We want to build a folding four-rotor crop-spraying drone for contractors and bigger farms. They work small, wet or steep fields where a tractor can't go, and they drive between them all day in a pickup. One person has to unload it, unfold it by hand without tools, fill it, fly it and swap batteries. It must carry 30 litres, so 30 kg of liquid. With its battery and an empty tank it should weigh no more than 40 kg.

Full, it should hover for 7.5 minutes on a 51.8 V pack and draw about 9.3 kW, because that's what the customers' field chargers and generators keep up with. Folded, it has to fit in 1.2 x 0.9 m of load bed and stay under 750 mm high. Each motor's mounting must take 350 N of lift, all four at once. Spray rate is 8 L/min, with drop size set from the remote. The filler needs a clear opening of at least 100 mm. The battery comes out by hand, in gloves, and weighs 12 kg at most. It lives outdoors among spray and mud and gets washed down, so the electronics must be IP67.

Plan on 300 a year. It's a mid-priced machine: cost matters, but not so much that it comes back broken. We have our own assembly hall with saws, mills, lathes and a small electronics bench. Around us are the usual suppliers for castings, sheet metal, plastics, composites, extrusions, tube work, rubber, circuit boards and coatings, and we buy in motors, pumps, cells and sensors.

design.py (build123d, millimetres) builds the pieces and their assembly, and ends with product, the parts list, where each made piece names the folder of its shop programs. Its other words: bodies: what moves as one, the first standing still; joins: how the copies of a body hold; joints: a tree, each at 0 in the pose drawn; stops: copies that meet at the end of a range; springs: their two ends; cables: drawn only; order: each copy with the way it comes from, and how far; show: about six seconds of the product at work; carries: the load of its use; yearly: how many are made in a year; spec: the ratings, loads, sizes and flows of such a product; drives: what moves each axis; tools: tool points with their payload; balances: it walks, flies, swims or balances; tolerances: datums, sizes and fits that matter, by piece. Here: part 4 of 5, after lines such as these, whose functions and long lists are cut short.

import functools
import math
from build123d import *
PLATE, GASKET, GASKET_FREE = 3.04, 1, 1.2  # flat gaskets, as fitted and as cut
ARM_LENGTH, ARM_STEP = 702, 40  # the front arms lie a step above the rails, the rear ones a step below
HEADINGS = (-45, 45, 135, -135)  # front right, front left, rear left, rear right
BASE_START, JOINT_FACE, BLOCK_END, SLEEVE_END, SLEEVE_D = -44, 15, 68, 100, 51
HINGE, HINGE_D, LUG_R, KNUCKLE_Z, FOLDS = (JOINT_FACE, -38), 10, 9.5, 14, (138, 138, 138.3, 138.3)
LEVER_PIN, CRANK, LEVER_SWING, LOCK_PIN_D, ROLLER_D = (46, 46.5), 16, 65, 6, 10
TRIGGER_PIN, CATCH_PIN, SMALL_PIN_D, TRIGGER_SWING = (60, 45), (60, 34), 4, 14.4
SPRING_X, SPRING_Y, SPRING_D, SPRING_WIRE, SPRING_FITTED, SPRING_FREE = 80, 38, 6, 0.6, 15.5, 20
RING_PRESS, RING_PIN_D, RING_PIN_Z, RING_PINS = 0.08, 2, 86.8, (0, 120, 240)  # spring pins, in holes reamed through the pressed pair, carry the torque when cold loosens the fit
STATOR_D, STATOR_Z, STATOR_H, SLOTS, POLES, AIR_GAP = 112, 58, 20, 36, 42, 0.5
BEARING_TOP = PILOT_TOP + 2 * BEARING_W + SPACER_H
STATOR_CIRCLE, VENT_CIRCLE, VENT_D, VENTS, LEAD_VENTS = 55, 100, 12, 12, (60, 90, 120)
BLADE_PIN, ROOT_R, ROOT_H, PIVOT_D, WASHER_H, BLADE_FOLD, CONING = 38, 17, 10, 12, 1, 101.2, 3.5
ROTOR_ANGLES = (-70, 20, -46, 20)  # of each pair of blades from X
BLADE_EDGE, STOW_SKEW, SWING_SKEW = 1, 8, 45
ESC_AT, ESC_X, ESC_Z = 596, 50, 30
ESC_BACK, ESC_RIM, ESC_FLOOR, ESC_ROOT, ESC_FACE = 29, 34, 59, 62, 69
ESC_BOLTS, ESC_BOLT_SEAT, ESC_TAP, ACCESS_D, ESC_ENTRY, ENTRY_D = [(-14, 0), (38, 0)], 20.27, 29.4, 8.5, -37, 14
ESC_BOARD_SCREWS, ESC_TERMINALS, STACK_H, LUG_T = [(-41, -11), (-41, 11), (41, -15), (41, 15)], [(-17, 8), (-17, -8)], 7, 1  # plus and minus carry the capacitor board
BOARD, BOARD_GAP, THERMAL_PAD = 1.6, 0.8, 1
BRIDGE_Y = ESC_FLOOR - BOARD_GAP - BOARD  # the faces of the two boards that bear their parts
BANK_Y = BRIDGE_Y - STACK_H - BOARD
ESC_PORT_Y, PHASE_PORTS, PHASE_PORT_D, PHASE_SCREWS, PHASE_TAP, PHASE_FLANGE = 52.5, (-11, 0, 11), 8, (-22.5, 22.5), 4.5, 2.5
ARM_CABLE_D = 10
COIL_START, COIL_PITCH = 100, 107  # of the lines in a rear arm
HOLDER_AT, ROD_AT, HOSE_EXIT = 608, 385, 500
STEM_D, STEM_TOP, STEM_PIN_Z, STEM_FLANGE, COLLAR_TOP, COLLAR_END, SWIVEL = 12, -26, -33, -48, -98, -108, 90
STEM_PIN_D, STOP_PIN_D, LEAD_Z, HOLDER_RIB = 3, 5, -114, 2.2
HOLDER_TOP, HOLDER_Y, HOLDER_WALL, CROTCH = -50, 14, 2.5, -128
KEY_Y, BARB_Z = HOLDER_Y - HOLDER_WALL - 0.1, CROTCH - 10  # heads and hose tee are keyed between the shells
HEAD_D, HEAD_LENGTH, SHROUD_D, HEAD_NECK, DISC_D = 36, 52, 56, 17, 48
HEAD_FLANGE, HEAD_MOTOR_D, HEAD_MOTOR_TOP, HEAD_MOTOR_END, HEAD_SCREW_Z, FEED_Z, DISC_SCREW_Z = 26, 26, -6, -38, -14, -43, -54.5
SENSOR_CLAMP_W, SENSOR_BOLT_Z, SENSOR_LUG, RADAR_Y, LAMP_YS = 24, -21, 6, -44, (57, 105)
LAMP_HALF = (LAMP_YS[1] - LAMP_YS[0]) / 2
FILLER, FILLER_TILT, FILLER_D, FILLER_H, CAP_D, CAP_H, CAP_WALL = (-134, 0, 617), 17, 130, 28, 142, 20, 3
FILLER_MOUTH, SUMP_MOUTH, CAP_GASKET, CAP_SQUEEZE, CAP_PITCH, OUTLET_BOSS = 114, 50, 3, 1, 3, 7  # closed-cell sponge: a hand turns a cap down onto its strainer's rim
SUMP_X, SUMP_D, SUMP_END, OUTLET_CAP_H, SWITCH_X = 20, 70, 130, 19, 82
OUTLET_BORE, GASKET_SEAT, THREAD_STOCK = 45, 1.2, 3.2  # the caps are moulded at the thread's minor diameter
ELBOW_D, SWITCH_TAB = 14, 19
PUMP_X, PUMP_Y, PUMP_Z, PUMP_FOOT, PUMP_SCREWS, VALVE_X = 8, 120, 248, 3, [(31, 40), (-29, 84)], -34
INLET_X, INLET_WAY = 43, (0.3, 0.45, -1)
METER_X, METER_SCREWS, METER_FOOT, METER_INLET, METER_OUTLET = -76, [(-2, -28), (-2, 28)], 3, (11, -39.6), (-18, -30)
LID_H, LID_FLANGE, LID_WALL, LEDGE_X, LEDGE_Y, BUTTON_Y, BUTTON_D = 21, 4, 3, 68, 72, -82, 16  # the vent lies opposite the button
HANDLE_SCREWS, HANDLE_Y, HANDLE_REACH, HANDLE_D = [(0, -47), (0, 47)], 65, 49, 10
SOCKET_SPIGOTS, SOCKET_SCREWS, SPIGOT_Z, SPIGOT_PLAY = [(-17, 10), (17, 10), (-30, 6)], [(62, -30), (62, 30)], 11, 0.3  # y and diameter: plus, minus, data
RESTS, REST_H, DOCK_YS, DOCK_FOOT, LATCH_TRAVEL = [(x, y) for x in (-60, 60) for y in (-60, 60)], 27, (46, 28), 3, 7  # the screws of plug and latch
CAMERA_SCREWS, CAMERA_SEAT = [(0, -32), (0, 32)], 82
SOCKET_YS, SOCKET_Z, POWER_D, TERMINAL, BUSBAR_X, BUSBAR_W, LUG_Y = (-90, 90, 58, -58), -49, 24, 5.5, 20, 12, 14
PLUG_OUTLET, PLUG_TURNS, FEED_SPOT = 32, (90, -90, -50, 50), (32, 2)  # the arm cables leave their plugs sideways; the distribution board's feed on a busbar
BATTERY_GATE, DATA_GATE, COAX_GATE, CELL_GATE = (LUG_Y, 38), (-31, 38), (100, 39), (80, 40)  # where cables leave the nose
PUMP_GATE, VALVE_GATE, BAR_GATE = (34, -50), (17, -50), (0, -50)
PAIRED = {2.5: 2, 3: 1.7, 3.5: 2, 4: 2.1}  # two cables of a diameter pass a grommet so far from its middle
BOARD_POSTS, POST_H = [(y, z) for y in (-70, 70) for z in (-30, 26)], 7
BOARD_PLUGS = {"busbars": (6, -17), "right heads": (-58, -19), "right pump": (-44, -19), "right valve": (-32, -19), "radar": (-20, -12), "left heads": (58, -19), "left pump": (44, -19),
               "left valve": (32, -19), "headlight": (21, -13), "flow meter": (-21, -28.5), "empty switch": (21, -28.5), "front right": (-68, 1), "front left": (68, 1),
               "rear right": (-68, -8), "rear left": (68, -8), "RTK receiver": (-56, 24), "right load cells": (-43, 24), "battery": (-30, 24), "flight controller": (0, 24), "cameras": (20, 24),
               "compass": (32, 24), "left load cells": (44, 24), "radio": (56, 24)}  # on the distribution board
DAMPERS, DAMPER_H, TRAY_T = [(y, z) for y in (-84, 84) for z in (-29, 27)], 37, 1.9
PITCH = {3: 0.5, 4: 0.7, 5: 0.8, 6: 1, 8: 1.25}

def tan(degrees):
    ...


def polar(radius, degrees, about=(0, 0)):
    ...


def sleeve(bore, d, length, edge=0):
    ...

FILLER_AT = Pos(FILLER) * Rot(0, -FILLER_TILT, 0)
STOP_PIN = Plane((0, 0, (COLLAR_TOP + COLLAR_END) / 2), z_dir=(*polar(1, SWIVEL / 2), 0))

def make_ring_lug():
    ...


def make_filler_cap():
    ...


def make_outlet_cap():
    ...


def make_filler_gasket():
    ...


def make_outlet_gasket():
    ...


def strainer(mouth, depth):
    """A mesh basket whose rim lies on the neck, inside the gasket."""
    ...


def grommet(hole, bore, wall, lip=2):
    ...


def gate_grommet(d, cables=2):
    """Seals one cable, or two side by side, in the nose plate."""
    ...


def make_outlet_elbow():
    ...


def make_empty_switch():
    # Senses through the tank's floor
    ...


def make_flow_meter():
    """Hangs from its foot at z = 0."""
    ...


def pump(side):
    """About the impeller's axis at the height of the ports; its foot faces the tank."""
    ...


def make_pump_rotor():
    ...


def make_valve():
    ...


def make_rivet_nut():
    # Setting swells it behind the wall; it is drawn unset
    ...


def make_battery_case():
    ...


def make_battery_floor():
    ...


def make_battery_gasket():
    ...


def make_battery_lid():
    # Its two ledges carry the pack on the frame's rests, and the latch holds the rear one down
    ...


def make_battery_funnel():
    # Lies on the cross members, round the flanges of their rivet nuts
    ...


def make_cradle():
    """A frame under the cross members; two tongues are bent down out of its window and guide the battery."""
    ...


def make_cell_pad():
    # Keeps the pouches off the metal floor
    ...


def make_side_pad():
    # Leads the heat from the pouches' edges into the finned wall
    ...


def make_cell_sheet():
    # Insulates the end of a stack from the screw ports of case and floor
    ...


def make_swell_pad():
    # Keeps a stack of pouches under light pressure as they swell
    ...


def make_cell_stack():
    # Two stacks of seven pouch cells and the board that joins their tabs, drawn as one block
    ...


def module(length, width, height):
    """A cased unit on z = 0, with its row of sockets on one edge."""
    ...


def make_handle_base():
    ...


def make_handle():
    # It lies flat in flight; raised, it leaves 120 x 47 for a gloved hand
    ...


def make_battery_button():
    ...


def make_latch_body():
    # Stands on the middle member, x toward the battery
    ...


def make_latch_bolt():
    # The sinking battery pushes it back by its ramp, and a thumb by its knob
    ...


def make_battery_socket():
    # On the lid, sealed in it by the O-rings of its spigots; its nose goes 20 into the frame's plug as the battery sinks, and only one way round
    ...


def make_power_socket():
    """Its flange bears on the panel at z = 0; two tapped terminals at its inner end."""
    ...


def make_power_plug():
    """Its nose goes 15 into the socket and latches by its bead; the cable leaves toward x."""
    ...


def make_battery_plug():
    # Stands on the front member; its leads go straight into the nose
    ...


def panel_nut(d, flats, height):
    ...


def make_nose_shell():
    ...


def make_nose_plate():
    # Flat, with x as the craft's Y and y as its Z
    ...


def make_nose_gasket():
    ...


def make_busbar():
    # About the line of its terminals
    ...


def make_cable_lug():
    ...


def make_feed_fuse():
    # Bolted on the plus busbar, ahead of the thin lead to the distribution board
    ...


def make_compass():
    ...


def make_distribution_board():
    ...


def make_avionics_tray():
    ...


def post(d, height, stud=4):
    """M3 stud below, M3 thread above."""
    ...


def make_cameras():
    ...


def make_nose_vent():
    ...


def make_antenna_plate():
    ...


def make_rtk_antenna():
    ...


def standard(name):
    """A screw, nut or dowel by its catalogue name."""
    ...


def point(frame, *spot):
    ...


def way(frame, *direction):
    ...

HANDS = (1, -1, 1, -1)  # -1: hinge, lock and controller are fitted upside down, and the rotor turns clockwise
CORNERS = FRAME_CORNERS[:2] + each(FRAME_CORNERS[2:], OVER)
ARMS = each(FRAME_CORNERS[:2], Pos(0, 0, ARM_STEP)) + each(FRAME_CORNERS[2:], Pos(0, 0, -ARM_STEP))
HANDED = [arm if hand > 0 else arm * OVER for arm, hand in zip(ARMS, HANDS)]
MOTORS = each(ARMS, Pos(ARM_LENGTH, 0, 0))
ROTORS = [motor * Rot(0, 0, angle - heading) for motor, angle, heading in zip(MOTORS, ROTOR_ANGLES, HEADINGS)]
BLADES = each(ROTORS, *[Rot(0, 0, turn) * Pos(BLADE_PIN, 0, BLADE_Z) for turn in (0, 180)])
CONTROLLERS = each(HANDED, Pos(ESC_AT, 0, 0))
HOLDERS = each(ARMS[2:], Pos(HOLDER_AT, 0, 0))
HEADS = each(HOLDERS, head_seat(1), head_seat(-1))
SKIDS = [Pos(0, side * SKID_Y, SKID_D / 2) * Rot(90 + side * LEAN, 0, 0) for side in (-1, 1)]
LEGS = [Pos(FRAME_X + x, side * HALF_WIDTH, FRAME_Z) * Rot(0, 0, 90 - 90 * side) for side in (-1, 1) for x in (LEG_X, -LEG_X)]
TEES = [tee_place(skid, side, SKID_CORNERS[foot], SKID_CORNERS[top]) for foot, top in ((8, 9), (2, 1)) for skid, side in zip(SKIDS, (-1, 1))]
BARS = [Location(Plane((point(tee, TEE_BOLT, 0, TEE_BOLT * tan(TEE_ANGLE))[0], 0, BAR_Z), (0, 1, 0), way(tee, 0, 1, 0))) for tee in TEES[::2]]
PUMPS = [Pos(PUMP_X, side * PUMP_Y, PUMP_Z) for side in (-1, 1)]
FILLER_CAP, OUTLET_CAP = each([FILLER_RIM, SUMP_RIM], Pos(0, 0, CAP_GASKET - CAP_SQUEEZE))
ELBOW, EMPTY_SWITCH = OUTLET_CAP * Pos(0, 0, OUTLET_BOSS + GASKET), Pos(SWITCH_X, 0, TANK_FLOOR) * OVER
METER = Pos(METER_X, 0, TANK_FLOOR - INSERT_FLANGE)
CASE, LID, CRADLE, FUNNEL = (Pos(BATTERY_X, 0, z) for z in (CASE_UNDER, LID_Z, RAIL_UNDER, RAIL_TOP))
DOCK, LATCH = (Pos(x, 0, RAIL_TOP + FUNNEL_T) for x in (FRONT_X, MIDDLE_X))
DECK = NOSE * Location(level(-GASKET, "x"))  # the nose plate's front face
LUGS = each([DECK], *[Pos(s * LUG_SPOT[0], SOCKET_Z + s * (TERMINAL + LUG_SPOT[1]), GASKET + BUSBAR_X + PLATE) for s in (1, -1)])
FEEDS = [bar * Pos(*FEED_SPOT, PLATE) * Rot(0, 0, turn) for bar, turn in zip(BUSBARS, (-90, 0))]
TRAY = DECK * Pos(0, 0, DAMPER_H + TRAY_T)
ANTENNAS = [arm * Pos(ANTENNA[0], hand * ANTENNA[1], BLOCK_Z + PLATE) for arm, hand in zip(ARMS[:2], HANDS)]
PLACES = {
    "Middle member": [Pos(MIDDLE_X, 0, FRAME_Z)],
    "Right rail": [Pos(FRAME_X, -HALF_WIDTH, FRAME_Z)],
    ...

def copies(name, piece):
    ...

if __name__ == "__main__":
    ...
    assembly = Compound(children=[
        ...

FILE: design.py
        *copies("Platform screw", standard("ISO7380 M5x14")),  # Platform screw
        *copies("Filler cap", make_filler_cap()),  # Filler cap
        *copies("Filler gasket", make_filler_gasket()),  # Filler gasket
        *copies("Filler screen", strainer(FILLER_MOUTH, 70)),  # Filler screen
        *copies("Cap vent", grommet(8, 2, CAP_WALL)),  # Cap vent
        *copies("Outlet cap", make_outlet_cap()),  # Outlet cap
        *copies("Outlet gasket", make_outlet_gasket()),  # Outlet gasket
        *copies("Outlet filter", strainer(OUTLET_BORE, 45)),  # Outlet filter
        *copies("Outlet elbow", make_outlet_elbow()),  # Outlet elbow
        *copies("Elbow seal", sleeve(ELBOW_D, 19, GASKET_FREE)),  # Elbow seal
        *copies("Elbow nut", panel_nut(ELBOW_D, 19, 7)),  # Elbow nut
        *copies("Empty switch", make_empty_switch()),  # Empty switch
        *copies("Switch screw", standard("ISO7380 M5x14")),  # Switch screw
        *copies("Flow meter", make_flow_meter()),  # Flow meter
        *copies("Meter screw", standard("ISO7380 M5x14")),  # Meter screw
        *copies("Right pump", pump(-1)),  # Right pump
        *copies("Left pump", pump(1)),  # Left pump
        *copies("Pump rotor", make_pump_rotor()),  # Pump rotor
        *copies("Pump screw", standard("ISO7380 M5x14")),  # Pump screw
        *copies("Shut-off valve", make_valve()),  # Shut-off valve
        *copies("Cradle", make_cradle()),  # Cradle
        *copies("Cradle screw", standard("TAPPING 4.2x13")),  # Cradle screw
        *copies("Frame insert", make_rivet_nut()),  # Frame insert
        *copies("Battery case", make_battery_case()),  # Battery case
        *copies("Battery floor", make_battery_floor()),  # Battery floor
        *copies("Battery gasket", make_battery_gasket()),  # Battery gasket
        *copies("Battery lid", make_battery_lid()),  # Battery lid
        *copies("Battery screw", standard("ISO7380 M4x12")),  # Battery screw
        *copies("Floor screw", standard("ISO7380 M4x22")),  # Floor screw
        *copies("Cell pad", make_cell_pad()),  # Cell pad
        *copies("Side pad", make_side_pad()),  # Side pad
        *copies("Cell sheet", make_cell_sheet()),  # Cell sheet
        *copies("Swell pad", make_swell_pad()),  # Swell pad
        *copies("Battery cells", make_cell_stack()),  # Battery cells
        *copies("Battery manager", module(50, 130, 11)),  # Battery manager
        *copies("Battery handle", make_handle()),  # Battery handle
        *copies("Handle base", make_handle_base()),  # Handle base
        *copies("Handle seal", sleeve(4.1, 7.6, GASKET)),  # Handle seal
        *copies("Handle screw", standard("ISO7380 M4x12")),  # Handle screw
        *copies("Battery socket", make_battery_socket()),  # Battery socket
        *copies("Battery plug", make_battery_plug()),  # Battery plug
        *copies("Battery socket screw", standard("ISO7380 M4x12")),  # Battery socket screw
        *copies("Battery button", make_battery_button()),  # Battery button
        *copies("Button nut", panel_nut(BUTTON_D, 19, 4)),  # Button nut
        *copies("Battery vent", grommet(BUTTON_D + 0.2, 0, LID_WALL)),  # Battery vent
        *copies("Battery funnel", make_battery_funnel()),  # Battery funnel
        *copies("Battery rest", sleeve(4, 14, REST_H)),  # Battery rest
        *copies("Rest screw", standard("ISO7380 M4x12")),  # Rest screw
        *copies("Latch body", make_latch_body()),  # Latch body
        *copies("Latch bolt", make_latch_bolt()),  # Latch bolt
        *copies("Dock screw", standard("ISO7380 M5x14")),  # Dock screw
        *copies("Nose plate", make_nose_plate()),  # Nose plate
        *copies("Nose plate seal", sleeve(4.1, 7.6, GASKET)),  # Nose plate seal
        *copies("Nose plate screw", standard("ISO7380 M4x16")),  # Nose plate screw
        *copies("Nose gasket", make_nose_gasket()),  # Nose gasket
        *copies("Nose shell", make_nose_shell()),  # Nose shell
        *copies("Nose screw", standard("ISO7380 M3x8")),  # Nose screw
        *copies("Nose vent", make_nose_vent()),  # Nose vent
        *copies("Cameras", make_cameras()),  # Cameras
        *copies("Camera screw", standard("TAPPING 2.9x9.5")),  # Camera screw
        *copies("Power socket", make_power_socket()),  # Power socket
        *copies("Power plug", make_power_plug()),  # Power plug
        *copies("Panel nut", panel_nut(POWER_D, 27, 4)),  # Panel nut
        *copies("Busbar", make_busbar()),  # Busbar
        *copies("Busbar screw", standard("ISO7380 M4x10")),  # Busbar screw
        *copies("Cable lug", make_cable_lug()),  # Cable lug
        *copies("Lug stud", standard("ISO7380 M5x12")),  # Lug stud
        *copies("Lug nut", standard("ISO10511 M5")),  # Lug nut
        *copies("Feed fuse", make_feed_fuse()),  # Feed fuse
        *copies("Feed lug", make_ring_lug()),  # Feed lug
        *copies("Feed screw", standard("ISO7380 M4x6")),  # Feed screw
        *copies("Battery grommet", gate_grommet(8, 1)),  # Battery grommet
        *copies("Coax grommet", gate_grommet(2.5)),  # Coax grommet
        *copies("Twin grommet", gate_grommet(3)),  # Twin grommet
        *copies("Single grommet", gate_grommet(3, 1)),  # Single grommet
        *copies("Pump grommet", gate_grommet(4)),  # Pump grommet
        *copies("Valve grommet", gate_grommet(3.5)),  # Valve grommet
        *copies("Post seal", sleeve(3.1, 6.4, GASKET)),  # Post seal
        *copies("Board post", post(5.5, POST_H - GASKET)),  # Board post
        *copies("Distribution board", make_distribution_board()),  # Distribution board
        *copies("Board screw", standard("ISO7380 M3x6")),  # Board screw
        *copies("Tray damper", post(7, DAMPER_H - GASKET)),  # Tray damper
        *copies("Avionics tray", make_avionics_tray()),  # Avionics tray
        *copies("Tray screw", standard("ISO7380 M3x6")),  # Tray screw
        *copies("Flight controller", module(72, 48, 18)),  # Flight controller
        *copies("RTK receiver", module(36, 44, 14)),  # RTK receiver
        *copies("Radio", module(36, 44, 16)),  # Radio
        *copies("Antenna plate", make_antenna_plate()),  # Antenna plate
        *copies("Antenna plate screw", standard("ISO7380 M6x14")),  # Antenna plate screw
        *copies("RTK antenna", make_rtk_antenna()),  # RTK antenna
        *copies("Antenna screw", standard("ISO7380 M5x12")),  # Antenna screw
        *copies("Compass", make_compass()),  # Compass
        *copies("Compass screw", standard("TAPPING 4.2x13")),  # Compass screw
    ])


# ---------------------------------------------------------------- The product

ANODISED, BLACK, GREY, RUBBER = "#24262c anodised aluminium", "#1d1e21 plastic", "#6b707a plastic", "black rubber"
MOTOR = "frameless brushless outrunner motor kit 11220, 36 slots 42 poles, 65 rpm/V, 51.8 V, 11 N m rated, 20 N m peak, sensorless"
HEAD_MOTOR = "potted brushless motor 26 mm with driver, 51.8 V 60 W, 12000 rpm"
PUMP = "brushless motor with driver and impeller pump, 51.8 V 90 W, 5 L/min, FKM seals"
RIVET_NUT = "closed-end sealing rivet nut M5"
SEALING_WASHER = "bonded sealing washer M4"
HANDLE, SLAM_LATCH = "folding bail handle, 130 mm, with friction pivots", "spring-loaded slam latch with thumb knob, 600 N"
GATE_GROMMETS = [f"{kind} grommet" for kind in ("Battery", "Coax", "Twin", "Single", "Pump", "Valve")]
SIDES = ("front right", "front left", "rear left", "rear right")
UP, DOWN, AHEAD, ASTERN, LEFT, RIGHT = [0, 0, 1], [0, 0, -1], [1, 0, 0], [-1, 0, 0], [0, 1, 0], [0, -1, 0]
TUBES = ("Front tube-1", "Front tube-2", "Left rear tube-1", "Right rear tube-1")
LAMPS = ("Front arm lamp-1", "Front arm lamp-2", "Rear arm lamp-1", "Rear arm lamp-2")
BLADE_COPIES = [f"{hand} blade-{n}" for pair in ((1, 2), (3, 4)) for hand in ("CCW", "CW") for n in pair]


def made(folder, material, finish, **more):
    return {"folder": folder, "material": material, "finish": finish, **more}


def bought(what, finish, grams, **more):
    return {"bought": what, "finish": finish, "grams": grams, **more}


def stainless(size, lock=False, patch=False):
    return {"bought": size + " with thread lock" * lock + " with nylon locking patch" * patch, "finish": "stainless steel"}


def thread(d, start, end, male=False, pitch=None):
    return {"male": male, "d": d, "pitch": pitch or PITCH[d], "from": start, "to": end}


def post_threads(height, stud=4):
    return [thread(3, (0, 0, 0), (0, 0, -stud), True), thread(3, (0, 0, height), (0, 0, height - 5.5))]


LAMP_THREAD = [thread(6, (-ESC_X, ESC_PORT_Y, 0), (4 - ESC_X, ESC_PORT_Y, 0), True)]
VALVE_SEAT = [thread(12, (VALVE_X, 0, 18), (VALVE_X, 0, 8), pitch=1)]
SOCKET_THREAD = [thread(POWER_D, (0, 0, 0), (0, 0, -10), True, 1)]
TERMINAL_THREADS = [thread(4, (x, 0, z), (x, 0, z + 8)) for x in (-TERMINAL, TERMINAL) for z in [-PLATE - GASKET - BUSBAR_X]]


def share(k, among, *pieces):
    """The copies that fall to the k-th of so many like assemblies."""
    return [f"{piece}-{n + 1}" for piece in pieces for n in range(len(PLACES[piece])) if n * among // len(PLACES[piece]) == k]


def every(*pieces):
    return share(0, 1, *pieces)


def put(names, source=None, travel=60, frame=Pos()):
    step = {"put": [names] if isinstance(names, str) else names}
    return {**step, "from": way(frame, *source), "travel": travel} if source else step


def group(name, steps, *coming):
    return [{"group": name, "steps": steps}, put("@" + name, *coming)]


def motor_steps(k):
    own = functools.partial(share, k, 4)
    lower, upper = (share(2 * k + n, 8, "Bearing outer ring", "Bearing inner ring") for n in (0, 1))
    bell = [put(own("Motor bell")), put(own("Motor shaft"), UP), put(own("Flux ring"), DOWN), put(own("Rotor magnets"), DOWN),
            *[put(pin, (*polar(1, angle), 0), 20, ROTORS[k]) for pin, angle in zip(own("Ring pin"), RING_PINS)]]
    return [put(own("Motor base")), put(upper, DOWN), put(own("Outer spacer"), DOWN), put(own("Inner spacer"), DOWN), put(lower, DOWN), put(own("Stator core", "Stator winding"), UP),
            put(own("Stator screw"), UP), put(own("Lead bush"), DOWN), *group(f"{SIDES[k]} bell", bell, UP), put(own("Retainer"), DOWN), put(own("Retainer screw"), DOWN)]


def holder_steps(h):
    own, frame = functools.partial(share, h, 2), HOLDERS[h]
    steps = [put(own("Holder shell")[0], LEFT, 40, frame), put(own("Hose tee"), RIGHT, 40, frame)]
    for n in (2 * h, 2 * h + 1):
        part = functools.partial(share, n, 4)
        head = [put(part("Head body")), put(part("Head motor", "Head motor shaft"), DOWN, 60, HEADS[n]), put(part("Head screw"), LEFT, 20, HEADS[n]), put(part("Feed ring"), DOWN, 30, HEADS[n]),
                put(part("Feed elbow"), ASTERN, 20, HEADS[n]), put(part("Spray disc"), DOWN, 20, HEADS[n]), put(part("Disc set screw"), AHEAD, 40, HEADS[n])]
        steps += group(f"head {n + 1}", head, RIGHT, 60, frame)
    return steps + [put(own("Holder shell")[1], RIGHT, 40, frame), put(own("Holder screw")[:2], LEFT, 30, frame), put(own("Holder screw")[2:], RIGHT, 30, frame)]


def controller_steps(k):
    """The socket's tails are soldered to the bridge before the capacitor board covers it; the arm's cable is screwed on while the case is held off its base."""
    own, frame = functools.partial(share, k, 4), HANDED[k]
    inward = lambda *pieces: [put(own(piece), RIGHT, 40, frame) for piece in pieces]
    return [put(own("Controller case")), *inward("Thermal pad", "Board spacer"), *group(f"{SIDES[k]} bridge", [put(own("Controller board")), *inward("Board terminal")], RIGHT, 40, frame),
            *inward("Controller board screw", "Stack post"), put(LAMPS[k], ASTERN, 20, frame), put(own("Motor socket"), AHEAD, 20, frame), put(own("Motor socket screw"), AHEAD, 20, frame),
            *inward("Capacitor board", "Stack screw", "Ring lug", "Terminal screw")]


def arm_steps(k):
    own, frame, side = functools.partial(share, k, 4), HANDED[k], SIDES[k]
    steps = [put(own("Arm socket")), put(own("Hinge bush")[0], UP, 30, frame), put(own("Hinge bush")[1], DOWN, 30, frame), put(own("Socket dowel"), LEFT, 40, frame), put(TUBES[k], AHEAD, 100, frame),
             put(own("Socket bolt"), UP, 70), put(own("Socket bolt nut"), DOWN)]
    if k > 1:
        rear = functools.partial(share, k - 2, 2)
        clamp = [put(rear("Holder stem")), put(rear("Friction ring"), DOWN, 70), put(rear("Stop pin"), UP, 30, HOLDERS[k - 2] * Location(STOP_PIN)), put(rear("Holder clamp"), UP),
                 put(rear("Stem pin"), LEFT, 30, ARMS[k])]
        steps += [put(rear("Radio rod", "Edge grommet"), DOWN), *group(f"{side} clamp", clamp, AHEAD, 160, frame), put(rear("Holder clamp screw"), RIGHT, 30, ARMS[k]), *holder_steps(k - 2)]
    mount = [put(own("Motor mount")), put(own("Mount dowel"), LEFT, 20, frame)]
    return steps + [*group(f"{side} mount", mount, AHEAD, 80, frame), put(own("Pinch screw"), LEFT, 40, ARMS[k]), *group(f"{side} motor", motor_steps(k), UP), put(own("Motor screw"), DOWN, 90),
                    put(own("Mount cover"), AHEAD, 130, frame), put(own("Mount bolt"), RIGHT, 80, frame), put(own("Mount nut"), LEFT, 30, frame), put(own("Controller base"), LEFT, 40, frame),
                    put(own("Controller bolt"), RIGHT, 70, frame), put(own("Cable bush", "Controller gasket"), LEFT, 30, frame), *group(f"{side} controller", controller_steps(k), LEFT, 50, frame),
                    put(own("Controller screw"), RIGHT, 70, frame), put(own("Motor plug"), AHEAD, 15, frame)]


def hinge_steps(k):
    """The arm is pinned to its base; the lever goes in open, and is turned shut before its pin goes in."""
    own, frame, side = functools.partial(share, k, 4), HANDED[k], SIDES[k]
    lever = [put(own("Lock lever")), put(own("Trigger spring"), RIGHT, 30, frame), put(own("Trigger"), RIGHT, 30, frame), put(own("Roller"), ASTERN, 20, frame), put(own("Trigger pin", "Roller pin"), UP)]
    swung = {"turn": {"at": point(frame, *LEVER_PIN, 0), "axis": way(frame, *UP), "angle": LEVER_SWING - 5}, "path": [way(frame, 12, 0, 0), way(frame, 0, 50, 0)]}
    return [*group(f"{side} arm", arm_steps(k), AHEAD, 60, frame), put(own("Hinge pin"), UP, 80), put(own("Hinge nut"), DOWN, 20), {"group": f"{side} lever", "steps": lever},
            {**put(f"@{side} lever"), **swung}, put(own("Lever pin", "Catch pin"), UP, 60, frame), put(own("Lever nut"), DOWN, 20, frame), put(own("Index screw"), UP, 20, frame)]


def rotor_steps(k):
    own = functools.partial(share, k, 4)
    return [put(own("Hub")), put(own("Blade sleeve"), UP), put(own("Blade washer")[::2], UP), put(BLADE_COPIES[2 * k:2 * k + 2], UP), put(own("Blade washer")[1::2], UP), put(own("Hub plate"), UP),
            put(own("Blade bolt"), UP), put(own("Blade nut"), DOWN)]


def frame_steps():
    steps = [put("Middle member-1"), put("Right rail-1", RIGHT), put("Left rail-1", LEFT),
             *group("front end", [put("Front member-1"), put("Corner block-1", RIGHT), put("Corner block-2", LEFT)], AHEAD),
             *group("rear end", [put("Rear member-1"), put("Corner block-4", RIGHT), put("Corner block-3", LEFT), put(every("Rear screw"), ASTERN)], ASTERN),
             put(every("Frame insert"), UP), put("Cradle-1", DOWN), put(every("Cradle screw"), DOWN),
             *group("funnel", [put("Battery funnel-1"), put(every("Battery rest"), UP), put(every("Rest screw"), DOWN)], UP), put("Battery plug-1", UP), put(["Latch body-1", "Latch bolt-1"], UP),
             put(every("Dock screw"), UP), put("Compass-1", ASTERN), put(every("Compass screw"), ASTERN)]
    for n, (out, clips) in enumerate(((RIGHT, (0, 3)), (LEFT, (1, 2)))):
        own = functools.partial(share, n, 2)
        skid = [put(own("Skid")), put(own("Leg socket"), LEFT, 40, SKIDS[n]), put(own("Leg bolt"), AHEAD, 45, LEGS[2 * n]), put(own("Leg nut"), ASTERN, 15, LEGS[2 * n])]
        steps += [put(own("Middle screw", "Rail screw"), out), *group(f"skid {n + 1}", skid, out), put(own("Leg screw"), out), put([f"Arm clip-{k + 1}" for k in clips], out),
                  put([name for k in clips for name in share(k, 4, "Clip screw")], out)]
    for n in (0, 1):
        right, left, frame = 2 * n + 1, 2 * n + 2, TEES[2 * n]
        clamps = [put(f"Sensor clamp-{k}", LEFT, 300) for k in (1, 2, 3)]
        steps += [put([f"Tee half-{right}", f"Tee counterhalf-{left}"], LEFT, 30, frame),
                  *(group("front crossbar", [put("Crossbar-1"), *clamps], RIGHT, 30, frame) if n == 0 else [put("Crossbar-2", RIGHT, 30, frame)]),
                  put([f"Tee counterhalf-{right}", f"Tee half-{left}"], RIGHT, 30, frame)]
    for k, tee in enumerate(TEES):
        steps += [put(share(k, 4, "Tee screw", "Tee bolt"), LEFT, 40, tee), put(share(k, 4, "Tee nut"), RIGHT, 20, tee)]
    for k, corner in enumerate(CORNERS):
        steps += [put(f"Hinge base-{k + 1}", AHEAD, 80, corner), put(share(k, 4, "Base bolt"), DOWN, 50, corner)]
    return steps + [put(every("Ear screw"), AHEAD), put(["Radar-1", "Headlight-1"], AHEAD), put(every("Sensor screw"), ASTERN)]


def nose_steps():
    plate = [put("Nose plate-1"), put(every("Power socket", *GATE_GROMMETS), ASTERN), put(every("Panel nut", "Post seal"), AHEAD), put(every("Board post", "Tray damper"), AHEAD)]
    shell = [put("Nose shell-1"), put(every("Nose vent", "Cameras"), ASTERN, 120), put(every("Camera screw"), ASTERN, 100)]
    inside = [put(every(piece), AHEAD) for piece in ("Nose plate seal", "Nose plate screw", "Distribution board", "Board screw")]
    for n in (1, 2):
        inside += group(f"busbar {n}", [put(f"Busbar-{n}"), put(f"Lug stud-{n}", ASTERN)], AHEAD)
    inside += [put(every(piece), AHEAD) for piece in ("Busbar screw", "Cable lug", "Lug nut", "Feed fuse", "Feed lug", "Feed screw", "Avionics tray", "Tray screw", "Flight controller", "RTK receiver", "Radio", "Nose gasket")]
    return [*group("nose plate", plate, AHEAD), *inside, *group("nose", shell, AHEAD, 80), put(every("Nose screw"), AHEAD, 100), put(every("Power plug"), ASTERN, 15)]

def tank_steps():
    inserts = every("Tank insert")
    steps = [put("Tank-1"), put("Filler neck-1", UP, 20, FILLER_AT), put(["Outlet neck-1", *inserts[:8], inserts[-1]], DOWN, 20), put(every("Flow meter", "Load cell"), DOWN),
             put(every("Meter screw", "Platform screw"), DOWN), put(["Outlet filter-1", "Outlet gasket-1"], DOWN),
             *group("outlet", [put("Outlet cap-1"), put("Elbow seal-1", DOWN), put("Outlet elbow-1", DOWN), put("Elbow nut-1", UP)], DOWN), put("Empty switch-1", DOWN), put("Switch screw-1", DOWN)]
    for n, (out, name) in enumerate(((RIGHT, "Right pump-1"), (LEFT, "Left pump-1"))):
        steps += [put(inserts[8 + 2 * n:10 + 2 * n], out), *group(f"pump {n + 1}", [put([name, f"Pump rotor-{n + 1}"]), put(f"Shut-off valve-{n + 1}", UP)], out), put(share(n, 2, "Pump screw"), out)]
    return steps


def battery_steps():
    lid = [put("Battery lid-1"), put(["Handle base-1", "Battery handle-1"], UP), put(["Battery button-1", "Battery vent-1"], UP), put("Battery socket-1", AHEAD), put(every("Handle seal"), DOWN),
           put(every("Handle screw", "Button nut", "Battery socket screw"), DOWN)]
    pads, sheets = every("Side pad"), every("Cell sheet")
    cells = [put("Battery cells-1"), put(sheets[0], RIGHT), put(sheets[1:3], AHEAD, 90), put(sheets[3], LEFT), put("Swell pad-1", RIGHT), put("Swell pad-2", AHEAD, 80), put("Swell pad-3", LEFT),
             put(pads[:2], AHEAD), put(pads[2:], ASTERN), put("Battery manager-1", UP)]
    return [put("Battery case-1"), put("Battery gasket-1", DOWN), put("Battery floor-1", DOWN), put(every("Floor screw"), DOWN), put("Cell pad-1", UP, 260), *group("cells", cells, UP, 260),
            put("Battery gasket-2", UP), *group("battery lid", lid, UP), put(every("Battery screw"), UP)]


def order():
    # Cables and hoses have no steps: they are drawn through each arm from its outer end, and get their plugs last
    steps = frame_steps() + nose_steps()
    for k in (0, 1):
        own = functools.partial(share, k, 2)
        steps += [*group(f"antenna {k + 1}", [put(own("Antenna plate")), put(own("RTK antenna"), UP), put(own("Antenna screw"), DOWN)], UP), put(own("Antenna plate screw"), UP)]
    for k in range(4):
        steps += hinge_steps(k)
    steps += [*group("tank", tank_steps(), UP, 520), put(every("Tank bolt"), DOWN, 90), put(["Filler screen-1", "Filler gasket-1"], UP, 90, FILLER_AT),
              *group("cap", [put("Filler cap-1"), put("Cap vent-1", UP, 20, FILLER_AT)], UP, 40, FILLER_AT)]
    for k, side in enumerate(SIDES):
        steps += [*group(f"{side} rotor", rotor_steps(k), UP), put(share(k, 4, "Hub screw"), UP)]
    return steps + [{"group": "battery", "steps": battery_steps()}, {**put("@battery", UP, 300), "aside": {"Latch bolt-1": [-LATCH_TRAVEL, 0, 0]}}]


def stowed(k):
    """Lock open, rotor turned across the arm, both blades laid back; the rear ones trail, to pass the folded front motors."""
    side, hand = SIDES[k], HANDS[k]
    across = 180 - hand * (SWING_SKEW if k > 1 else STOW_SKEW) - 90 + HEADINGS[k] - ROTOR_ANGLES[k]
    return {f"{side} trigger": TRIGGER_SWING, f"{side} lever": LEVER_SWING, f"{side} rotor": (across + 180) % 360 - 180, f"{side} blade 1": 90, f"{side} blade 2": -90}


bodies, joints, stops, joins, springs, drives = {"frame": ["Middle member-1"]}, [], [], [], [], []


def hinge(name, parent, members, frame, spot=(0, 0, 0), turn=1, **more):
    bodies[name] = members
    joints.append({"name": name, "type": "hinge", "on": parent, "moves": name, "at": point(frame, *spot), "axis": way(frame, 0, 0, turn), **more})


def stop(joint, at, *between):
    stops.append({"joint": joint, "at": at, "between": list(between)})


def join(how, firsts, seconds):
    joins.extend([a, b, how] for a in firsts for b in seconds)


for k, side in enumerate(SIDES):
    own, frame, arm, lever, trigger, rotor = functools.partial(share, k, 4), HANDED[k], *(f"{side} {part}" for part in ("arm", "lever", "trigger", "rotor"))
    members = [TUBES[k], LAMPS[k], *own("Arm socket", "Hinge bush", "Lever pin", "Catch pin", "Socket bolt", "Socket bolt nut", "Motor mount", "Mount cover", "Pinch screw", "Mount bolt", "Mount nut",
                                       "Motor base", "Motor screw", "Stator core", "Stator winding", "Stator screw", "Bearing outer ring", "Outer spacer", "Controller base", "Controller case",
                                       "Controller gasket", "Controller board", "Thermal pad", "Controller board screw", "Controller screw", "Controller bolt", "Cable bush", "Lead bush", "Lever nut",
                                       "Index screw", "Socket dowel", "Mount dowel", "Board spacer", "Board terminal", "Stack post", "Capacitor board", "Stack screw", "Ring lug", "Terminal screw",
                                       "Motor socket", "Motor socket screw", "Motor plug")]
    if k > 1:
        members += share(k - 2, 2, "Holder clamp", "Holder clamp screw", "Holder stem", "Stem pin", "Stop pin", "Friction ring", "Radio rod", "Edge grommet")
        first = {**stowed(k), **stowed(3 - k), f"{side} holder": SWIVEL, f"{SIDES[3 - k]} arm": FOLDS[3 - k]}
    else:
        first = {**stowed(k), f"{SIDES[3 - k]} rotor": 90 - ROTOR_ANGLES[3 - k]}
    # The roller holds the open arm; the folded one is held by its clip, whose jaws spring aside
    hinge(arm, "frame", members, frame, (*HINGE, 0), -1, range=[0, FOLDS[k]], after=first, holds_by=own("Roller", "Hinge base"))
    # The roller turns freely on its pin, and the lever's pin is turned to set the lock; neither has a joint here
    hinge(lever, arm, own("Lock lever", "Roller", "Roller pin", "Trigger pin"), frame, (*LEVER_PIN, 0), range=[0, LEVER_SWING], after={trigger: TRIGGER_SWING}, holds_by=own("Trigger", "Catch pin"))
    hinge(trigger, lever, own("Trigger"), frame, (*TRIGGER_PIN, 0), range=[0, TRIGGER_SWING])
    hinge(rotor, arm, own("Motor bell", "Motor shaft", "Flux ring", "Rotor magnets", "Bearing inner ring", "Inner spacer", "Retainer", "Retainer screw", "Hub", "Hub plate", "Hub screw", "Blade sleeve",
                          "Blade washer", "Blade bolt", "Blade nut", "Ring pin"), MOTORS[k], (0, 0, BEARING_TOP))
    bodies[lever] += own("Trigger spring")
    springs.append({"copy": own("Trigger spring")[0], "from": [trigger, point(frame, SPRING_X, SPRING_Y, 0)], "to": [lever, point(frame, SPRING_X, SPRING_Y + SPRING_FITTED, 0)]})
    drives.append({"joint": rotor, "by": own("Stator core", "Rotor magnets"), "rated": 11, "peak": 20, "speed": 2900 * 6, "brake": False})
    stop(arm, 0, *own("Arm socket", "Hinge base"))
    stop(arm, FOLDS[k], TUBES[k], *own("Arm clip"))
    stop(lever, 0, *own("Roller", "Hinge base"))  # in its seat
    stop(lever, LEVER_SWING, *own("Lock lever", "Arm socket"))
    stop(trigger, 0, *own("Trigger", "Catch pin"))
    stop(trigger, TRIGGER_SWING, *own("Trigger", "Lock lever"))
    for n in (0, 1):
        blade, name = BLADE_COPIES[2 * k + n], f"{side} blade {n + 1}"
        hinge(name, rotor, [blade], BLADES[2 * k + n], range=[-BLADE_FOLD, BLADE_FOLD], holds_by=[own("Blade washer")[2 * n + 1], blade])
        for end in (-BLADE_FOLD, BLADE_FOLD):
            stop(name, end, blade, *own("Hub"))
    join("press", own("Hinge bush", "Catch pin", "Socket dowel"), own("Arm socket"))
    join("press", own("Mount dowel"), own("Motor mount"))
    join("press", own("Roller pin", "Trigger pin"), own("Lock lever"))
    join("glue", [TUBES[k]], own("Arm socket"))
    join("glue", [f"{side.split()[0].title()} member-1", f"{side.split()[1].title()} rail-1"], own("Corner block"))  # epoxy fills the tenons' play
    join("clamp", own("Motor mount"), [TUBES[k]])
    join("press", own("Bearing outer ring", "Lead bush"), own("Motor base"))  # the rings with retaining compound
    join("press", own("Motor shaft", "Flux ring"), own("Motor bell"))
    join("press", own("Ring pin"), own("Flux ring", "Motor bell"))
    join("glue", own("Rotor magnets"), own("Flux ring"))
    join("glue", [LAMPS[k]], own("Controller case"))  # bedded in sealant
    join("solder", own("Board terminal"), own("Controller board"))
    join("snap", own("Motor plug"), own("Motor socket"))
    join("snap", own("Power plug"), own("Power socket"))
    join("clamp", own("Tee half", "Tee counterhalf"), [f"Skid-{k % 2 + 1}"])

for h, side in enumerate(SIDES[2:]):
    own, holder = functools.partial(share, h, 2), f"{side} holder"
    hinge(holder, f"{side} arm", own("Holder shell", "Holder screw", "Hose tee", "Head body", "Head motor", "Head screw", "Feed elbow", "Feed ring"), HOLDERS[h], (0, 0, HOLDER_TOP), range=[0, SWIVEL],
          holds_by=[*own("Friction ring"), own("Holder shell")[0]])
    for end, shell in zip((0, SWIVEL), own("Holder shell")):
        stop(holder, end, shell, *own("Stop pin"))
    for n, place in ((2 * h, "outer"), (2 * h + 1, "inner")):
        hinge(f"{side} {place} disc", holder, share(n, 4, "Spray disc", "Head motor shaft", "Disc set screw"), HEADS[n], (0, 0, HEAD_MOTOR_END))
        drives.append({"joint": f"{side} {place} disc", "by": share(n, 4, "Head motor", "Head motor shaft"), "rated": 0.04, "peak": 0.1, "speed": 12000 * 6, "brake": False})
        join("press", share(n, 4, "Feed ring"), share(n, 4, "Head body"))
    join("clamp", own("Holder clamp"), [TUBES[h + 2]])
    join("press", own("Stem pin", "Stop pin"), own("Holder stem"))
    join("glue", own("Radio rod"), [TUBES[h + 2]])
    join("snap", own("Edge grommet"), [TUBES[h + 2]])

for n, side in enumerate(("right", "left")):
    hinge(f"{side} pump", "frame", [f"Pump rotor-{n + 1}"], PUMPS[n])
    drives.append({"joint": f"{side} pump", "by": [f"{side.title()} pump-1", f"Pump rotor-{n + 1}"], "rated": 0.14, "peak": 0.3, "speed": 6000 * 6, "brake": False})

# A thumb draws the latch, and the other hand lifts the battery out by its handle
hinge("battery latch", "frame", ["Latch bolt-1"], LATCH * Pos(0, 0, REST_H + LID_FLANGE + 4) * Rot(0, -90, 0), type="slide", range=[0, LATCH_TRAVEL], holds_by=["Latch bolt-1", "Latch body-1"])
hinge("battery", "frame", every("Battery case", "Battery floor", "Battery gasket", "Battery lid", "Battery screw", "Floor screw", "Cell pad", "Side pad", "Cell sheet", "Swell pad", "Battery cells", "Battery manager",
                                "Handle base", "Handle seal", "Handle screw", "Battery socket", "Battery socket screw", "Battery button", "Button nut", "Battery vent"),
      LID, type="slide", range=[0, 280], after={"battery latch": LATCH_TRAVEL}, comes_out=True, holds_by="hand")
hinge("battery handle", "battery", ["Battery handle-1"], LID * Pos(0, 0, LID_H + HANDLE_D / 2) * Rot(-90, 0, 0), range=[0, 180], holds_by=["Battery handle-1", "Handle base-1"])
stop("battery", 0, "Battery lid-1", "Battery rest-1")
for end in (0, 1):
    stop("battery latch", end * LATCH_TRAVEL, "Latch bolt-1", "Latch body-1")
    stop("battery handle", end * 180, "Battery handle-1", "Battery lid-1")

# The outlet cap unscrews likewise, to clean its filter, and has no joint here
hinge("filler cap", "frame", ["Filler cap-1", "Cap vent-1"], FILLER_CAP, type="screw", pitch=CAP_PITCH, range=[0, 1980], comes_out=True)
join("weld", ["Filler neck-1", "Outlet neck-1"], ["Tank-1"])  # spin-welded
join("crimp", every("Tank insert"), ["Tank-1"])
join("crimp", share(0, 2, "Frame insert"), ["Front member-1"])
join("crimp", share(1, 2, "Frame insert"), ["Middle member-1"])
join("clamp", every("Sensor clamp"), ["Crossbar-1"])
join("snap", every(*GATE_GROMMETS), ["Nose plate-1"])
join("snap", ["Cap vent-1"], ["Filler cap-1"])
join("snap", ["Battery vent-1"], ["Battery lid-1"])
join("glue", every("Nose vent"), ["Nose shell-1"])
join("glue", every("Flight controller", "RTK receiver", "Radio"), ["Avionics tray-1"])  # foam tape
join("glue", ["Battery manager-1"], ["Battery cells-1"])  # foam tape
join("glue", every("Side pad", "Cell sheet"), ["Battery cells-1"])
for swell_pad, n in zip(every("Swell pad"), (1, 2, 4)):
    join("glue", [swell_pad], [f"Cell sheet-{n}"])
join("glue", ["Battery floor-1", "Battery cells-1"], ["Cell pad-1"])

# Supply
#   51.8 V (58.8 full), 195 A in hover, 470 A at full thrust, 540 A at the motors' peak: cells, battery manager with fuse and main switch, socket and plug (all 600 A for 30 s),
#     two 25 mm2 leads, busbars. The battery's button works the main switch and cuts all drives, and its data pins report charge and heat over CAN.
#     The radio's stop command disarms the controllers, which also stop when both CAN commands and backup pulses cease.
#   51.8 V, 49 A (133 at peak) a rotor: busbars, socket, sleeved arm cable with two 6 mm2 FEP cores, CAN and backup pulse, ring lugs, capacitor board, controller board;
#     from there 69 A (75 rated, 136 at peak) by socket, plug and three leads to the winding. Sensorless, no brake. The controller limits the current; a rotor has no fuse of its own.
#   CAN, 500 kbit/s, is a star of short branches, terminated with 60 ohm on the distribution board and nowhere else.
#   51.8 V by a 15 A fuse on the busbar: the distribution board.
#   51.8 V, four 4 A fuses on the distribution board: each pump, and each pair of spray heads, by a cable with a speed signal; their drivers are built in.
#   12 V, four 1 A converters on the distribution board: flight controller, compass, RTK receiver and radio | radar, cameras and flow meter | valves | headlight.
# Valves and headlight have low-side switches. 12 V from each controller board: its gate drivers and the arm's lamp.
#   3.3 V on the distribution board: spray controller, load cells, empty switch.
# The hoses stand among the cables. Leads end at their solder pads, lugs or small plugs, and hoses on their barbs, without ties or clips
cables = []
RED, HOSE = "red rubber", "#e6e3da plastic"


def via(body, frame, *spots, side=1):
    return [(body, (frame * Pos(x, side * y, z)).position) for x, y, z in spots]


def cable(d, finish, *stretches):
    """Through corners, each rounded as widely as its neighbours allow, up to eight diameters."""
    owners, spots = zip(*sum(stretches, []))
    runs = [b - a for a, b in zip(spots, spots[1:])]
    turns = [0, *[tan(a.get_angle(b) / 2) for a, b in zip(runs, runs[1:])], 0]
    fitting = [(run.length - 1) / max(a + b, 1e-6) for run, a, b in zip(runs, turns, turns[1:])]
    setbacks = [turn * min(8 * d, *fitting[max(n - 1, 0):n + 1]) for n, turn in enumerate(turns)]
    through = [[owners[n + end], point(Pos(spots[n + end] + run.normalized() * setbacks[n + end] * (1 - 2 * end))), way(Pos(), *run.normalized())] for n, run in enumerate(runs) for end in (0, 1)]
    cables.append({"d": d, "finish": finish, "through": through})


def deck(*spots):
    return via("frame", DECK, *spots)


def board_plug(name):
    return deck((*BOARD_PLUGS[name], POST_H + BOARD + 1.5))


def gate(spot, side, shift=(0, 0), inside=17, outside=26):
    """Out of the nose through a grommet."""
    y, z = side * (spot[0] + shift[0]), spot[1] + shift[1]
    return deck((y, z, inside), (y, z, 1), (y, z, -PLATE - 2), (y, z, -outside))


def along_arm(k, y, z, start, *then, turns=0, reach=0):
    """In through the hinge base. Folding takes up to 90 more of a line: a front one has a loop before the base, a rear one lies coiled in the tube."""
    first, last = math.degrees(math.atan2(z, y)), 4 * turns
    coil = [(COIL_START + n * COIL_PITCH / 4, *(polar(reach, first - 90 * n) if 0 < n < last else (y, z))) for n in range(last + 1)]
    return via("frame", ARMS[k], (start, y, z), (BASE_START + 4, y, z), side=HANDS[k]) + via(f"{SIDES[k]} arm", ARMS[k], *coil, *then, side=HANDS[k])


for s, name, front, rear in ((-1, "right", 0, 3), (1, "left", 1, 2)):
    at, holder, n = functools.partial(via, "frame", Pos(), side=s), functools.partial(via, f"rear {name} holder"), 2 * (rear - 2)
    pump_at = functools.partial(via, "frame", PUMPS[s > 0], side=s)
    to_controller = [(482, 9.5, 0), (518, -14, 0), (ESC_AT + ESC_ENTRY, -14, 0), (ESC_AT + ESC_ENTRY, ESC_RIM + 2, 0)]
    pole = RED if s < 0 else RUBBER
    cable(ARM_CABLE_D, RUBBER, via("frame", PLACES["Power plug"][front], (12, 0, PLUG_OUTLET), (56, 0, PLUG_OUTLET)), at((222, 146, 403), (216, 127, 488)), along_arm(front, 9.5, 0, -60, *to_controller))
    cable(ARM_CABLE_D, RUBBER, via("frame", PLACES["Power plug"][rear], (12, 0, PLUG_OUTLET), (32, 0, PLUG_OUTLET)), at((303, 130, 383), (215, 130, 384), (150, 153, 413), (-98, 153, 413)),
          along_arm(rear, 9.5, 0, -84, *to_controller, turns=3, reach=20.5))
    cable(8, pole, via("frame", LUGS[s > 0], (0, 16, 6.5)), gate(BATTERY_GATE, s, inside=30.5, outside=8))
    cable(8, pole, via("battery", LID, (22, 17, 9), (36, 17, SPIGOT_Z), side=s))
    cable(8, pole, via("battery", LID, (s * 18, 78, 3), (s * 18, 63, 9)))

    # Spray line: flow meter, pump, rear arm, tee, heads
    x, z = METER_OUTLET
    cable(12, HOSE, via("frame", METER, (x, 30, z), (x, 76, z), side=s), at((70, 90, 118)), pump_at(*[Vector(INLET_X, 0, 0) + Vector(INLET_WAY) * far for far in (80, 22)]))
    cable(8, HOSE, pump_at((VALVE_X, 18, 0), (VALVE_X, 55, 0)), at((-128, 130, 270)), along_arm(rear, -8.5, -4, -84, (470, 0, -2), (532, 0, -43), turns=3, reach=21.5),
          holder(HOLDERS[rear - 2], (0, 50, BARB_Z), (0, 11, BARB_Z)))
    for out, head in zip((1, -1), HEADS[n:n + 2]):
        cable(6, HOSE, holder(HOLDERS[rear - 2], (out * 10, 0, BARB_Z), (out * 22, 0, BARB_Z)), holder(head, (-HEAD_D / 2 - 11, 0, -3), (-HEAD_D / 2 - 11, 0, FEED_Z + 17)))

    # Leads of heads, pump and valve
    cable(4, RUBBER, board_plug(f"{name} heads"), gate(PUMP_GATE, s, (PAIRED[4], 0)), at((314, 50, 380), (315, 122, 372), (215, 122, 374), (150, 153, 404), (-98, 153, 404)),
          along_arm(rear, 5.5, -11, -88, (488, 5.5, -11), (540, 5.5, -56), turns=3, reach=23),
          holder(HOLDERS[rear - 2], (0, 42, LEAD_Z), (0, 12, LEAD_Z), (0, -3, LEAD_Z), (-26, -3, -120)), holder(HEADS[n + 1], (3, 0, 27), (0, 0, HEAD_MOTOR_TOP)))
    cable(3, RUBBER, holder(HEADS[n + 1], (-2, 3, HEAD_MOTOR_TOP), (-2, 3, 25)), holder(HOLDERS[rear - 2], (-25, 4, -119), (25, 4, -119)), holder(HEADS[n], (0, 0, 25), (0, 0, HEAD_MOTOR_TOP)))
    cable(4, RUBBER, board_plug(f"{name} pump"), gate(PUMP_GATE, s, (-PAIRED[4], 0)), at((314, 47, 376), (315, 117, 368), (200, 116, 372), (165, 138, 392), (105, 151, 340), (60, 140, 314)), pump_at((19, 4, 64)))
    cable(3.5, RUBBER, board_plug(f"{name} valve"), gate(VALVE_GATE, s, (PAIRED[3.5], 0)), at((314, 43, 372), (315, 114, 364), (200, 114, 366), (165, 136, 385), (100, 151, 326), (60, 145, 296), (-10, 145, 296)), pump_at((VALVE_X + 3, 10, 48)))
    down_the_tank = gate(VALVE_GATE, s, (-PAIRED[3.5], 0)) + at((314, 40, 368), (315, 112, 360), (190, 112, 360), (146, 112, 330), (147, 114, 215), (112, 128, 178), (50, 116, 172))
    if s < 0:
        cable(3.5, RUBBER, board_plug("flow meter"), down_the_tank, at((-40, 123, 190), (-102, 116, 166), (-112, 66, 134)), via("frame", METER, (-28, -19, -12)))
    else:
        cable(3.5, RUBBER, board_plug("empty switch"), down_the_tank[:-1], at((100, 105, 140), (SWITCH_X, 45, 146)), via("frame", EMPTY_SWITCH, (0, -10, 4)))

    # Radar and headlight: down a front leg and along the crossbar
    bar = functools.partial(via, "frame", Pos(BARS[0].position), side=s)
    cable(3.5, RUBBER, board_plug("radar" if s < 0 else "headlight"), gate(BAR_GATE, s, (PAIRED[3.5], 0), outside=21), at((319, 34, 375), (322, 135, 368), (278, 178, 320)), bar((-16, 192, 45), (-14, 160, 2)),
          bar((-16, 60, 2), (-16, 20, -8), (2, 10, -28)) if s < 0 else bar((-12, 135, -15), (2, 125, -36)))

    # Aerials, load cells and compass
    cable(2.5, RUBBER, via("frame", TRAY, (-59 + 9 * s, 18, 7), (-59 + 9 * s, 36, 14)), gate(COAX_GATE, s, (0, PAIRED[2.5]), 52, 36), via("frame", ANTENNAS[front], (-5, 13.5 * HANDS[front], 6)))
    cable(2.5, RUBBER, via("frame", TRAY, (59 + 9 * s, 18, 7), (59 + 9 * s, 32, 11)), gate(COAX_GATE, s, (0, -PAIRED[2.5]), 47, 30), at((286, 112, 478), (243, 154, 478), (192, 154, 478), (186, 156, 421), (-100, 154, 421)),
          along_arm(rear, 5.5, 10, -84, (ROD_AT - 40, 0, 0), (ROD_AT, 0, 0), (ROD_AT, 0, -19.5), turns=2, reach=23.5))
    astern = at((-178, 118, 474), (-178, 30, 474), (-191, 9, 476)) if s < 0 else at((-178, 118, 474), (-217, 50, 476), (-217, 0, 476), (-217, 0, 459))
    for plug, shift, end in ((f"{name} load cells", PAIRED[3], at((120, 160, 474), (96, 169, 476))), ("right load cells" if s < 0 else "compass", -PAIRED[3], at((-140, 156, 474)) + astern)):
        cable(3, RUBBER, board_plug(plug), deck((s * 48, 40 - shift, 11)), gate(CELL_GATE, s, (shift, 0), 12, 24), at((294, 112 + shift, 478), (246, 158 + shift, 474)), end)

# The outlet hose lies in a loop, so that the cap with its swivel elbow can be unscrewed and lowered
cable(14, HOSE, via("frame", ELBOW, (0, -12, 9), (0, -36, 9), (0, -94, 19)), via("frame", METER, *[(METER_INLET[0], y, METER_INLET[1] - drop) for y, drop in ((94, 10), (45, 0), (22, 0))]))
cable(4, RUBBER, via("battery", LID, (0, 72, 3), (0, 62, 8)))  # balance and thermistor leads
cable(3, RUBBER, via("battery", LID, (22, SOCKET_SPIGOTS[2][0], 9), (36, SOCKET_SPIGOTS[2][0], SPIGOT_Z)))
cable(2.5, RUBBER, via("battery", LID, (0, -63, 10), (0, BUTTON_Y + 6, 11)))
cable(3, RUBBER, board_plug("battery"), gate(DATA_GATE, 1, outside=8))
cable(3, RED, via("frame", FEEDS[0], (-24, 0, 3.5)), deck((BOARD_PLUGS["busbars"][0] + 2.5, BOARD_PLUGS["busbars"][1], POST_H + BOARD + 1.5)))
cable(3, RUBBER, via("frame", FEEDS[1], (-10, 0, 3.2), (-32, 0, 3.2)), deck((1, -26, 27), (BOARD_PLUGS["busbars"][0] - 2.5, BOARD_PLUGS["busbars"][1], POST_H + BOARD + 1.5)))
cable(3, RUBBER, via("frame", TRAY, (62, 18, 10), (62, 34, 16)), deck((30, 34, 66), (15, 30, CAMERA_SEAT - 2)))  # video
for name in ("flight controller", "RTK receiver", "radio"):
    y = BOARD_PLUGS[name][0]
    cable(3, RUBBER, board_plug(name), deck((y, 42, 18)), via("frame", TRAY, (y, 42, 7), (y, 17, 7)))
cable(3, RUBBER, board_plug("cameras"), deck((28, 46, 18), (28, 46, 62), (13, 40, CAMERA_SEAT - 2)))

for k, side in enumerate(SIDES):
    arm_at = functools.partial(via, f"{side} arm", ARMS[k], side=HANDS[k])
    cable(2.5, RUBBER, board_plug(side), deck((SOCKET_YS[k] * 0.85, -22, 19), (SOCKET_YS[k] * 0.85, -34, 17), (SOCKET_YS[k] * 0.95, SOCKET_Z + 8, 15)))
    cable(1.5, RUBBER, via(f"{side} arm", CONTROLLERS[k], (4 - ESC_X, ESC_PORT_Y, 0), (8 - ESC_X, BRIDGE_Y - 1, 3)))
    cable(2, RUBBER, via(f"{side} arm", CONTROLLERS[k], (ESC_ENTRY - 3, ESC_RIM + 1, 0), (8 - ESC_X, BRIDGE_Y - 1, -3.6)))
    for pole, (x, z) in zip((RED, RUBBER), ESC_TERMINALS):
        cable(4, pole, via(f"{side} arm", CONTROLLERS[k], (ESC_ENTRY + 1, ESC_RIM + 1, z / 4), (x - 10, BANK_Y - 3.2, z)))
    for z, angle in zip(PHASE_PORTS, LEAD_VENTS):
        x, y = polar(VENT_CIRCLE / 2, angle, (ARM_LENGTH, 0))
        cable(4, RUBBER, arm_at((ESC_AT + 18.6, BRIDGE_Y - 1.5, 1.3 * z), (ESC_AT + 26, ESC_PORT_Y, 0.85 * z), (ESC_AT + ESC_X - 2, ESC_PORT_Y, 0.85 * z)))
        cable(4, RUBBER, arm_at((ESC_AT + ESC_X + 19, ESC_PORT_Y, z), (ESC_AT + ESC_X + 36, ESC_PORT_Y, z), (x + 12, 92, z - 25), (x + 6, 92, z + 8), (x, y, 26), (x, y, STATOR_Z - 3.5)))


def show():
    running = {drive["joint"]: 1440 * (HANDS[n] if n < 4 else 2) for n, drive in enumerate(drives)}
    parked = {name: value + running.get(name, 0) for k in range(4) for name, value in stowed(k).items()}
    only = lambda *words: {name: value for name, value in parked.items() if any(word in name for word in words)}
    folding = [({**only("rotor", "blade", "trigger"), **{f"{side} holder": SWIVEL for side in SIDES[2:]}}, 0.8), (only("lever"), 0.3), ({f"{SIDES[k]} arm": FOLDS[k] for k in (0, 1)}, 1),
               ({f"{SIDES[k]} arm": FOLDS[k] for k in (2, 3)}, 1), ({f"{SIDES[k]} rotor": parked[f"{SIDES[k]} rotor"] + HANDS[k] * (SWING_SKEW - STOW_SKEW) for k in (2, 3)}, 0.4)]
    return [{"move": running, "seconds": 3.5, "steady": True}] + [{"move": move, "seconds": seconds} for move, seconds in folding]


product = {
    "name": "Agricultural spraying quadcopter drone, 30 L",
    "yearly": 300,
    "pieces": {
        "Middle member": made("middle_member", "aluminium 6063-T6", ANODISED),
        "Right rail": made("right_rail", "aluminium 6061-T6", ANODISED),
        "Left rail": made("left_rail", "aluminium 6061-T6", ANODISED),
        "Front member": made("front_member", "aluminium 6061-T6", ANODISED),
        "Rear member": made("rear_member", "aluminium 6061-T6", ANODISED),
        "Corner block": made("corner_block", "aluminium 6061-T6", ANODISED),
        "Middle screw": stainless("ISO4762 M4x12", lock=True),
        "Rail screw": stainless("ISO7380 M4x12", lock=True),
        "Rear screw": stainless("ISO7380 M4x12", lock=True),
        "Arm clip": made("arm_clip", "TPU", BLACK),
        "Clip screw": stainless("TAPPING 4.2x13"),
        "Skid": made("skid", "stainless steel 304", "#1b1c1f paint"),
        "Leg socket": made("leg_socket", "aluminium 6061-T6", ANODISED),
        "Leg screw": stainless("ISO7380 M4x16", lock=True),
        "Leg bolt": stainless("ISO7380 M4x40"),
        "Leg nut": stainless("ISO10511 M4"),
        "Crossbar": made("crossbar", "aluminium 6061-T6", ANODISED),
        "Tee half": made("tee_half", "PA6-GF30", BLACK),
        "Tee counterhalf": made("tee_counterhalf", "PA6-GF30", BLACK),
        "Tee screw": stainless("TAPPING 4.2x13"),
        "Tee bolt": stainless("ISO7380 M4x35"),
        "Tee nut": stainless("ISO10511 M4"),
        "Sensor clamp": made("sensor_clamp", "aluminium 6063-T6", ANODISED),
        "Radar": bought("terrain and obstacle radar 24 GHz, 12 V 4 W, CAN, IP67", "#5d636d plastic", 260, threads=[thread(5, (SENSOR_LUG, 0, SENSOR_BOLT_Z), (SENSOR_LUG + 11, 0, SENSOR_BOLT_Z))]),
        "Headlight": bought("twin LED headlight 12 V 10 W, IP67", "aluminium", 130, threads=[thread(5, (SENSOR_LUG, y, SENSOR_BOLT_Z), (SENSOR_LUG + 10, y, SENSOR_BOLT_Z)) for y in (-LAMP_HALF, LAMP_HALF)]),
        "Sensor screw": stainless("ISO7380 M5x20", lock=True),
        "Ear screw": stainless("ISO7380 M3x12", lock=True),
        "Hinge base": made("hinge_base", "aluminium 7075-T6", ANODISED),
        "Base bolt": stainless("ISO4762 M6x45", lock=True),
        "Arm socket": made("arm_socket", "aluminium 6061-T6", ANODISED),
        "Hinge bush": bought("flanged PTFE-lined bronze bush 10 x 12 x 12", "bronze", 5, material="phosphor bronze"),
        "Hinge pin": made("hinge_pin", "stainless steel 420", "stainless steel"),
        "Hinge nut": stainless("ISO10511 M8"),
        "Lock lever": made("lock_lever", "aluminium 7075-T6", ANODISED),
        "Trigger": made("trigger", "aluminium 7075-T6", ANODISED),
        "Trigger spring": made("trigger_spring", "stainless steel 304", "stainless steel"),
        "Roller": made("roller", "stainless steel 420", "stainless steel"),
        "Roller pin": bought("hardened stainless dowel pin ISO 8734 6 x 24", "stainless steel", 5, material="stainless steel 420"),
        "Lever pin": made("lever_pin", "stainless steel 420", "stainless steel"),
        "Lever nut": stainless("ISO10511 M5"),
        "Index screw": stainless("ISO4762 M3x10", patch=True),
        "Trigger pin": stainless("ISO2338 4x24"),
        "Catch pin": stainless("ISO2338 4x40"),
        "Front tube": made("front_tube", "aluminium 7075-T6", ANODISED),
        "Left rear tube": made("left_rear_tube", "aluminium 7075-T6", ANODISED),
        "Right rear tube": made("right_rear_tube", "aluminium 7075-T6", ANODISED),
        "Socket dowel": stainless("ISO2338 4x6"),
        "Socket bolt": stainless("ISO7380 M5x60"),
        "Socket bolt nut": stainless("ISO10511 M5"),
        "Motor mount": made("motor_mount", "aluminium 6061-T6", ANODISED),
        "Mount dowel": stainless("ISO2338 4x6"),
        "Mount cover": made("mount_cover", "ASA", GREY),
        "Pinch screw": stainless("ISO4762 M4x18", lock=True),
        "Mount bolt": stainless("ISO4762 M4x65"),
        "Mount nut": stainless("ISO10511 M4"),
        "Motor base": made("motor_base", "aluminium 6061-T6", ANODISED),
        "Lead bush": bought("push-in cable grommet for a 12 mm hole", RUBBER, 1, material="rubber EPDM"),
        "Motor screw": stainless("ISO7380 M5x14", lock=True),
        "Stator core": bought(MOTOR, "steel", 480),
        "Stator winding": bought(MOTOR, "copper", 290),
        "Stator screw": stainless("ISO4762 M4x12", lock=True),
        "Bearing outer ring": {"bought": "BEARING 6003"},
        "Bearing inner ring": {"bought": "BEARING 6003"},
        "Outer spacer": made("outer_spacer", "aluminium 6061-T6", "aluminium"),
        "Inner spacer": made("inner_spacer", "aluminium 6061-T6", "aluminium"),
        "Motor shaft": made("motor_shaft", "stainless steel 303", "stainless steel"),
        "Motor bell": made("motor_bell", "aluminium 6061-T6", ANODISED),
        "Flux ring": made("flux_ring", "structural steel S355", "#45474b paint"),
        "Ring pin": bought("stainless coiled spring pin ISO 8750 2 x 8", "stainless steel", 0.12, material="stainless steel 420"),
        "Rotor magnets": bought(MOTOR, "nickel", 155),
        "Retainer": made("retainer", "stainless steel 303", "stainless steel"),
        "Retainer screw": stainless("ISO7380 M6x14", lock=True),
        "Hub": made("hub", "aluminium 6061-T6", ANODISED),
        "Hub plate": made("hub_plate", "aluminium 7075-T6", ANODISED),
        "Hub screw": stainless("ISO7380 M5x40", lock=True),
        "CCW blade": made("ccw_blade", "PA6-GF30", BLACK),
        "CW blade": made("cw_blade", "PA6-GF30", BLACK),
        "Blade sleeve": made("blade_sleeve", "stainless steel 303", "stainless steel"),
        "Blade washer": bought("nylon washer 12 x 32 x 1", "white plastic", 1, material="PA6"),
        "Blade bolt": stainless("ISO7380 M8x35"),
        "Blade nut": stainless("ISO10511 M8"),
        "Controller base": made("controller_base", "aluminium 6063-T6", ANODISED),
        "Controller case": made("controller_case", "aluminium 6061-T6", ANODISED),
        "Controller gasket": made("controller_gasket", "rubber EPDM", RUBBER),
        "Controller board": made("controller_board", "FR4", "green plastic"),
        "Thermal pad": bought("thermal pad 1 mm, 6 W/mK", "light blue rubber", 12, material="silicone"),
        "Board spacer": bought("spacer washer 3.2 x 7 x 0.8", "stainless steel", 0.2),
        "Controller board screw": stainless("ISO7380 M3x8", lock=True),
        "Controller screw": stainless("ISO7380 M3x10", lock=True),
        "Controller bolt": stainless("ISO7380 M4x8", lock=True),
        "Cable bush": bought("sealing sleeve grommet for a 14 mm hole and a 10 mm cable", RUBBER, 1.5, material="rubber EPDM"),
        "Board terminal": bought("solder-in screw terminal M4, tinned brass, 130 A", "brass", 3, material="brass", threads=[thread(4, (0, 0, STACK_H), (0, 0, 0.5))]),
        "Stack post": bought("hexagon spacer M3 x 7 with 8 mm stud", "brass", 1.6, threads=post_threads(STACK_H, 8)),
        "Capacitor board": made("capacitor_board", "FR4", "green plastic"),
        "Stack screw": stainless("ISO7380 M3x6", lock=True),
        "Ring lug": bought("insulated cable lug 6 mm2, M4", "copper", 2),
        "Terminal screw": stainless("ISO7380 M4x8", patch=True),
        "Motor socket": bought("sealed three-pole keyed panel socket, 90 A, 150 A for 30 s", "#e0b020 plastic", 20, material="PA6"),
        "Motor socket screw": stainless("ISO7380 M3x6", lock=True),
        "Motor plug": bought("sealed three-pole keyed plug, 90 A, 150 A for 30 s", "#e0b020 plastic", 14, material="PA6"),
        "Front arm lamp": bought("LED position lamp, red, 12 V 0.5 W, IP67", "#f0607a plastic", 12, threads=LAMP_THREAD),
        "Rear arm lamp": bought("LED position lamp, green, 12 V 0.5 W, IP67", "#4fe0b0 plastic", 12, threads=LAMP_THREAD),
        "Holder clamp": made("holder_clamp", "aluminium 6061-T6", ANODISED),
        "Holder clamp screw": stainless("ISO4762 M4x18", lock=True),
        "Holder stem": made("holder_stem", "aluminium 7075-T6", ANODISED),
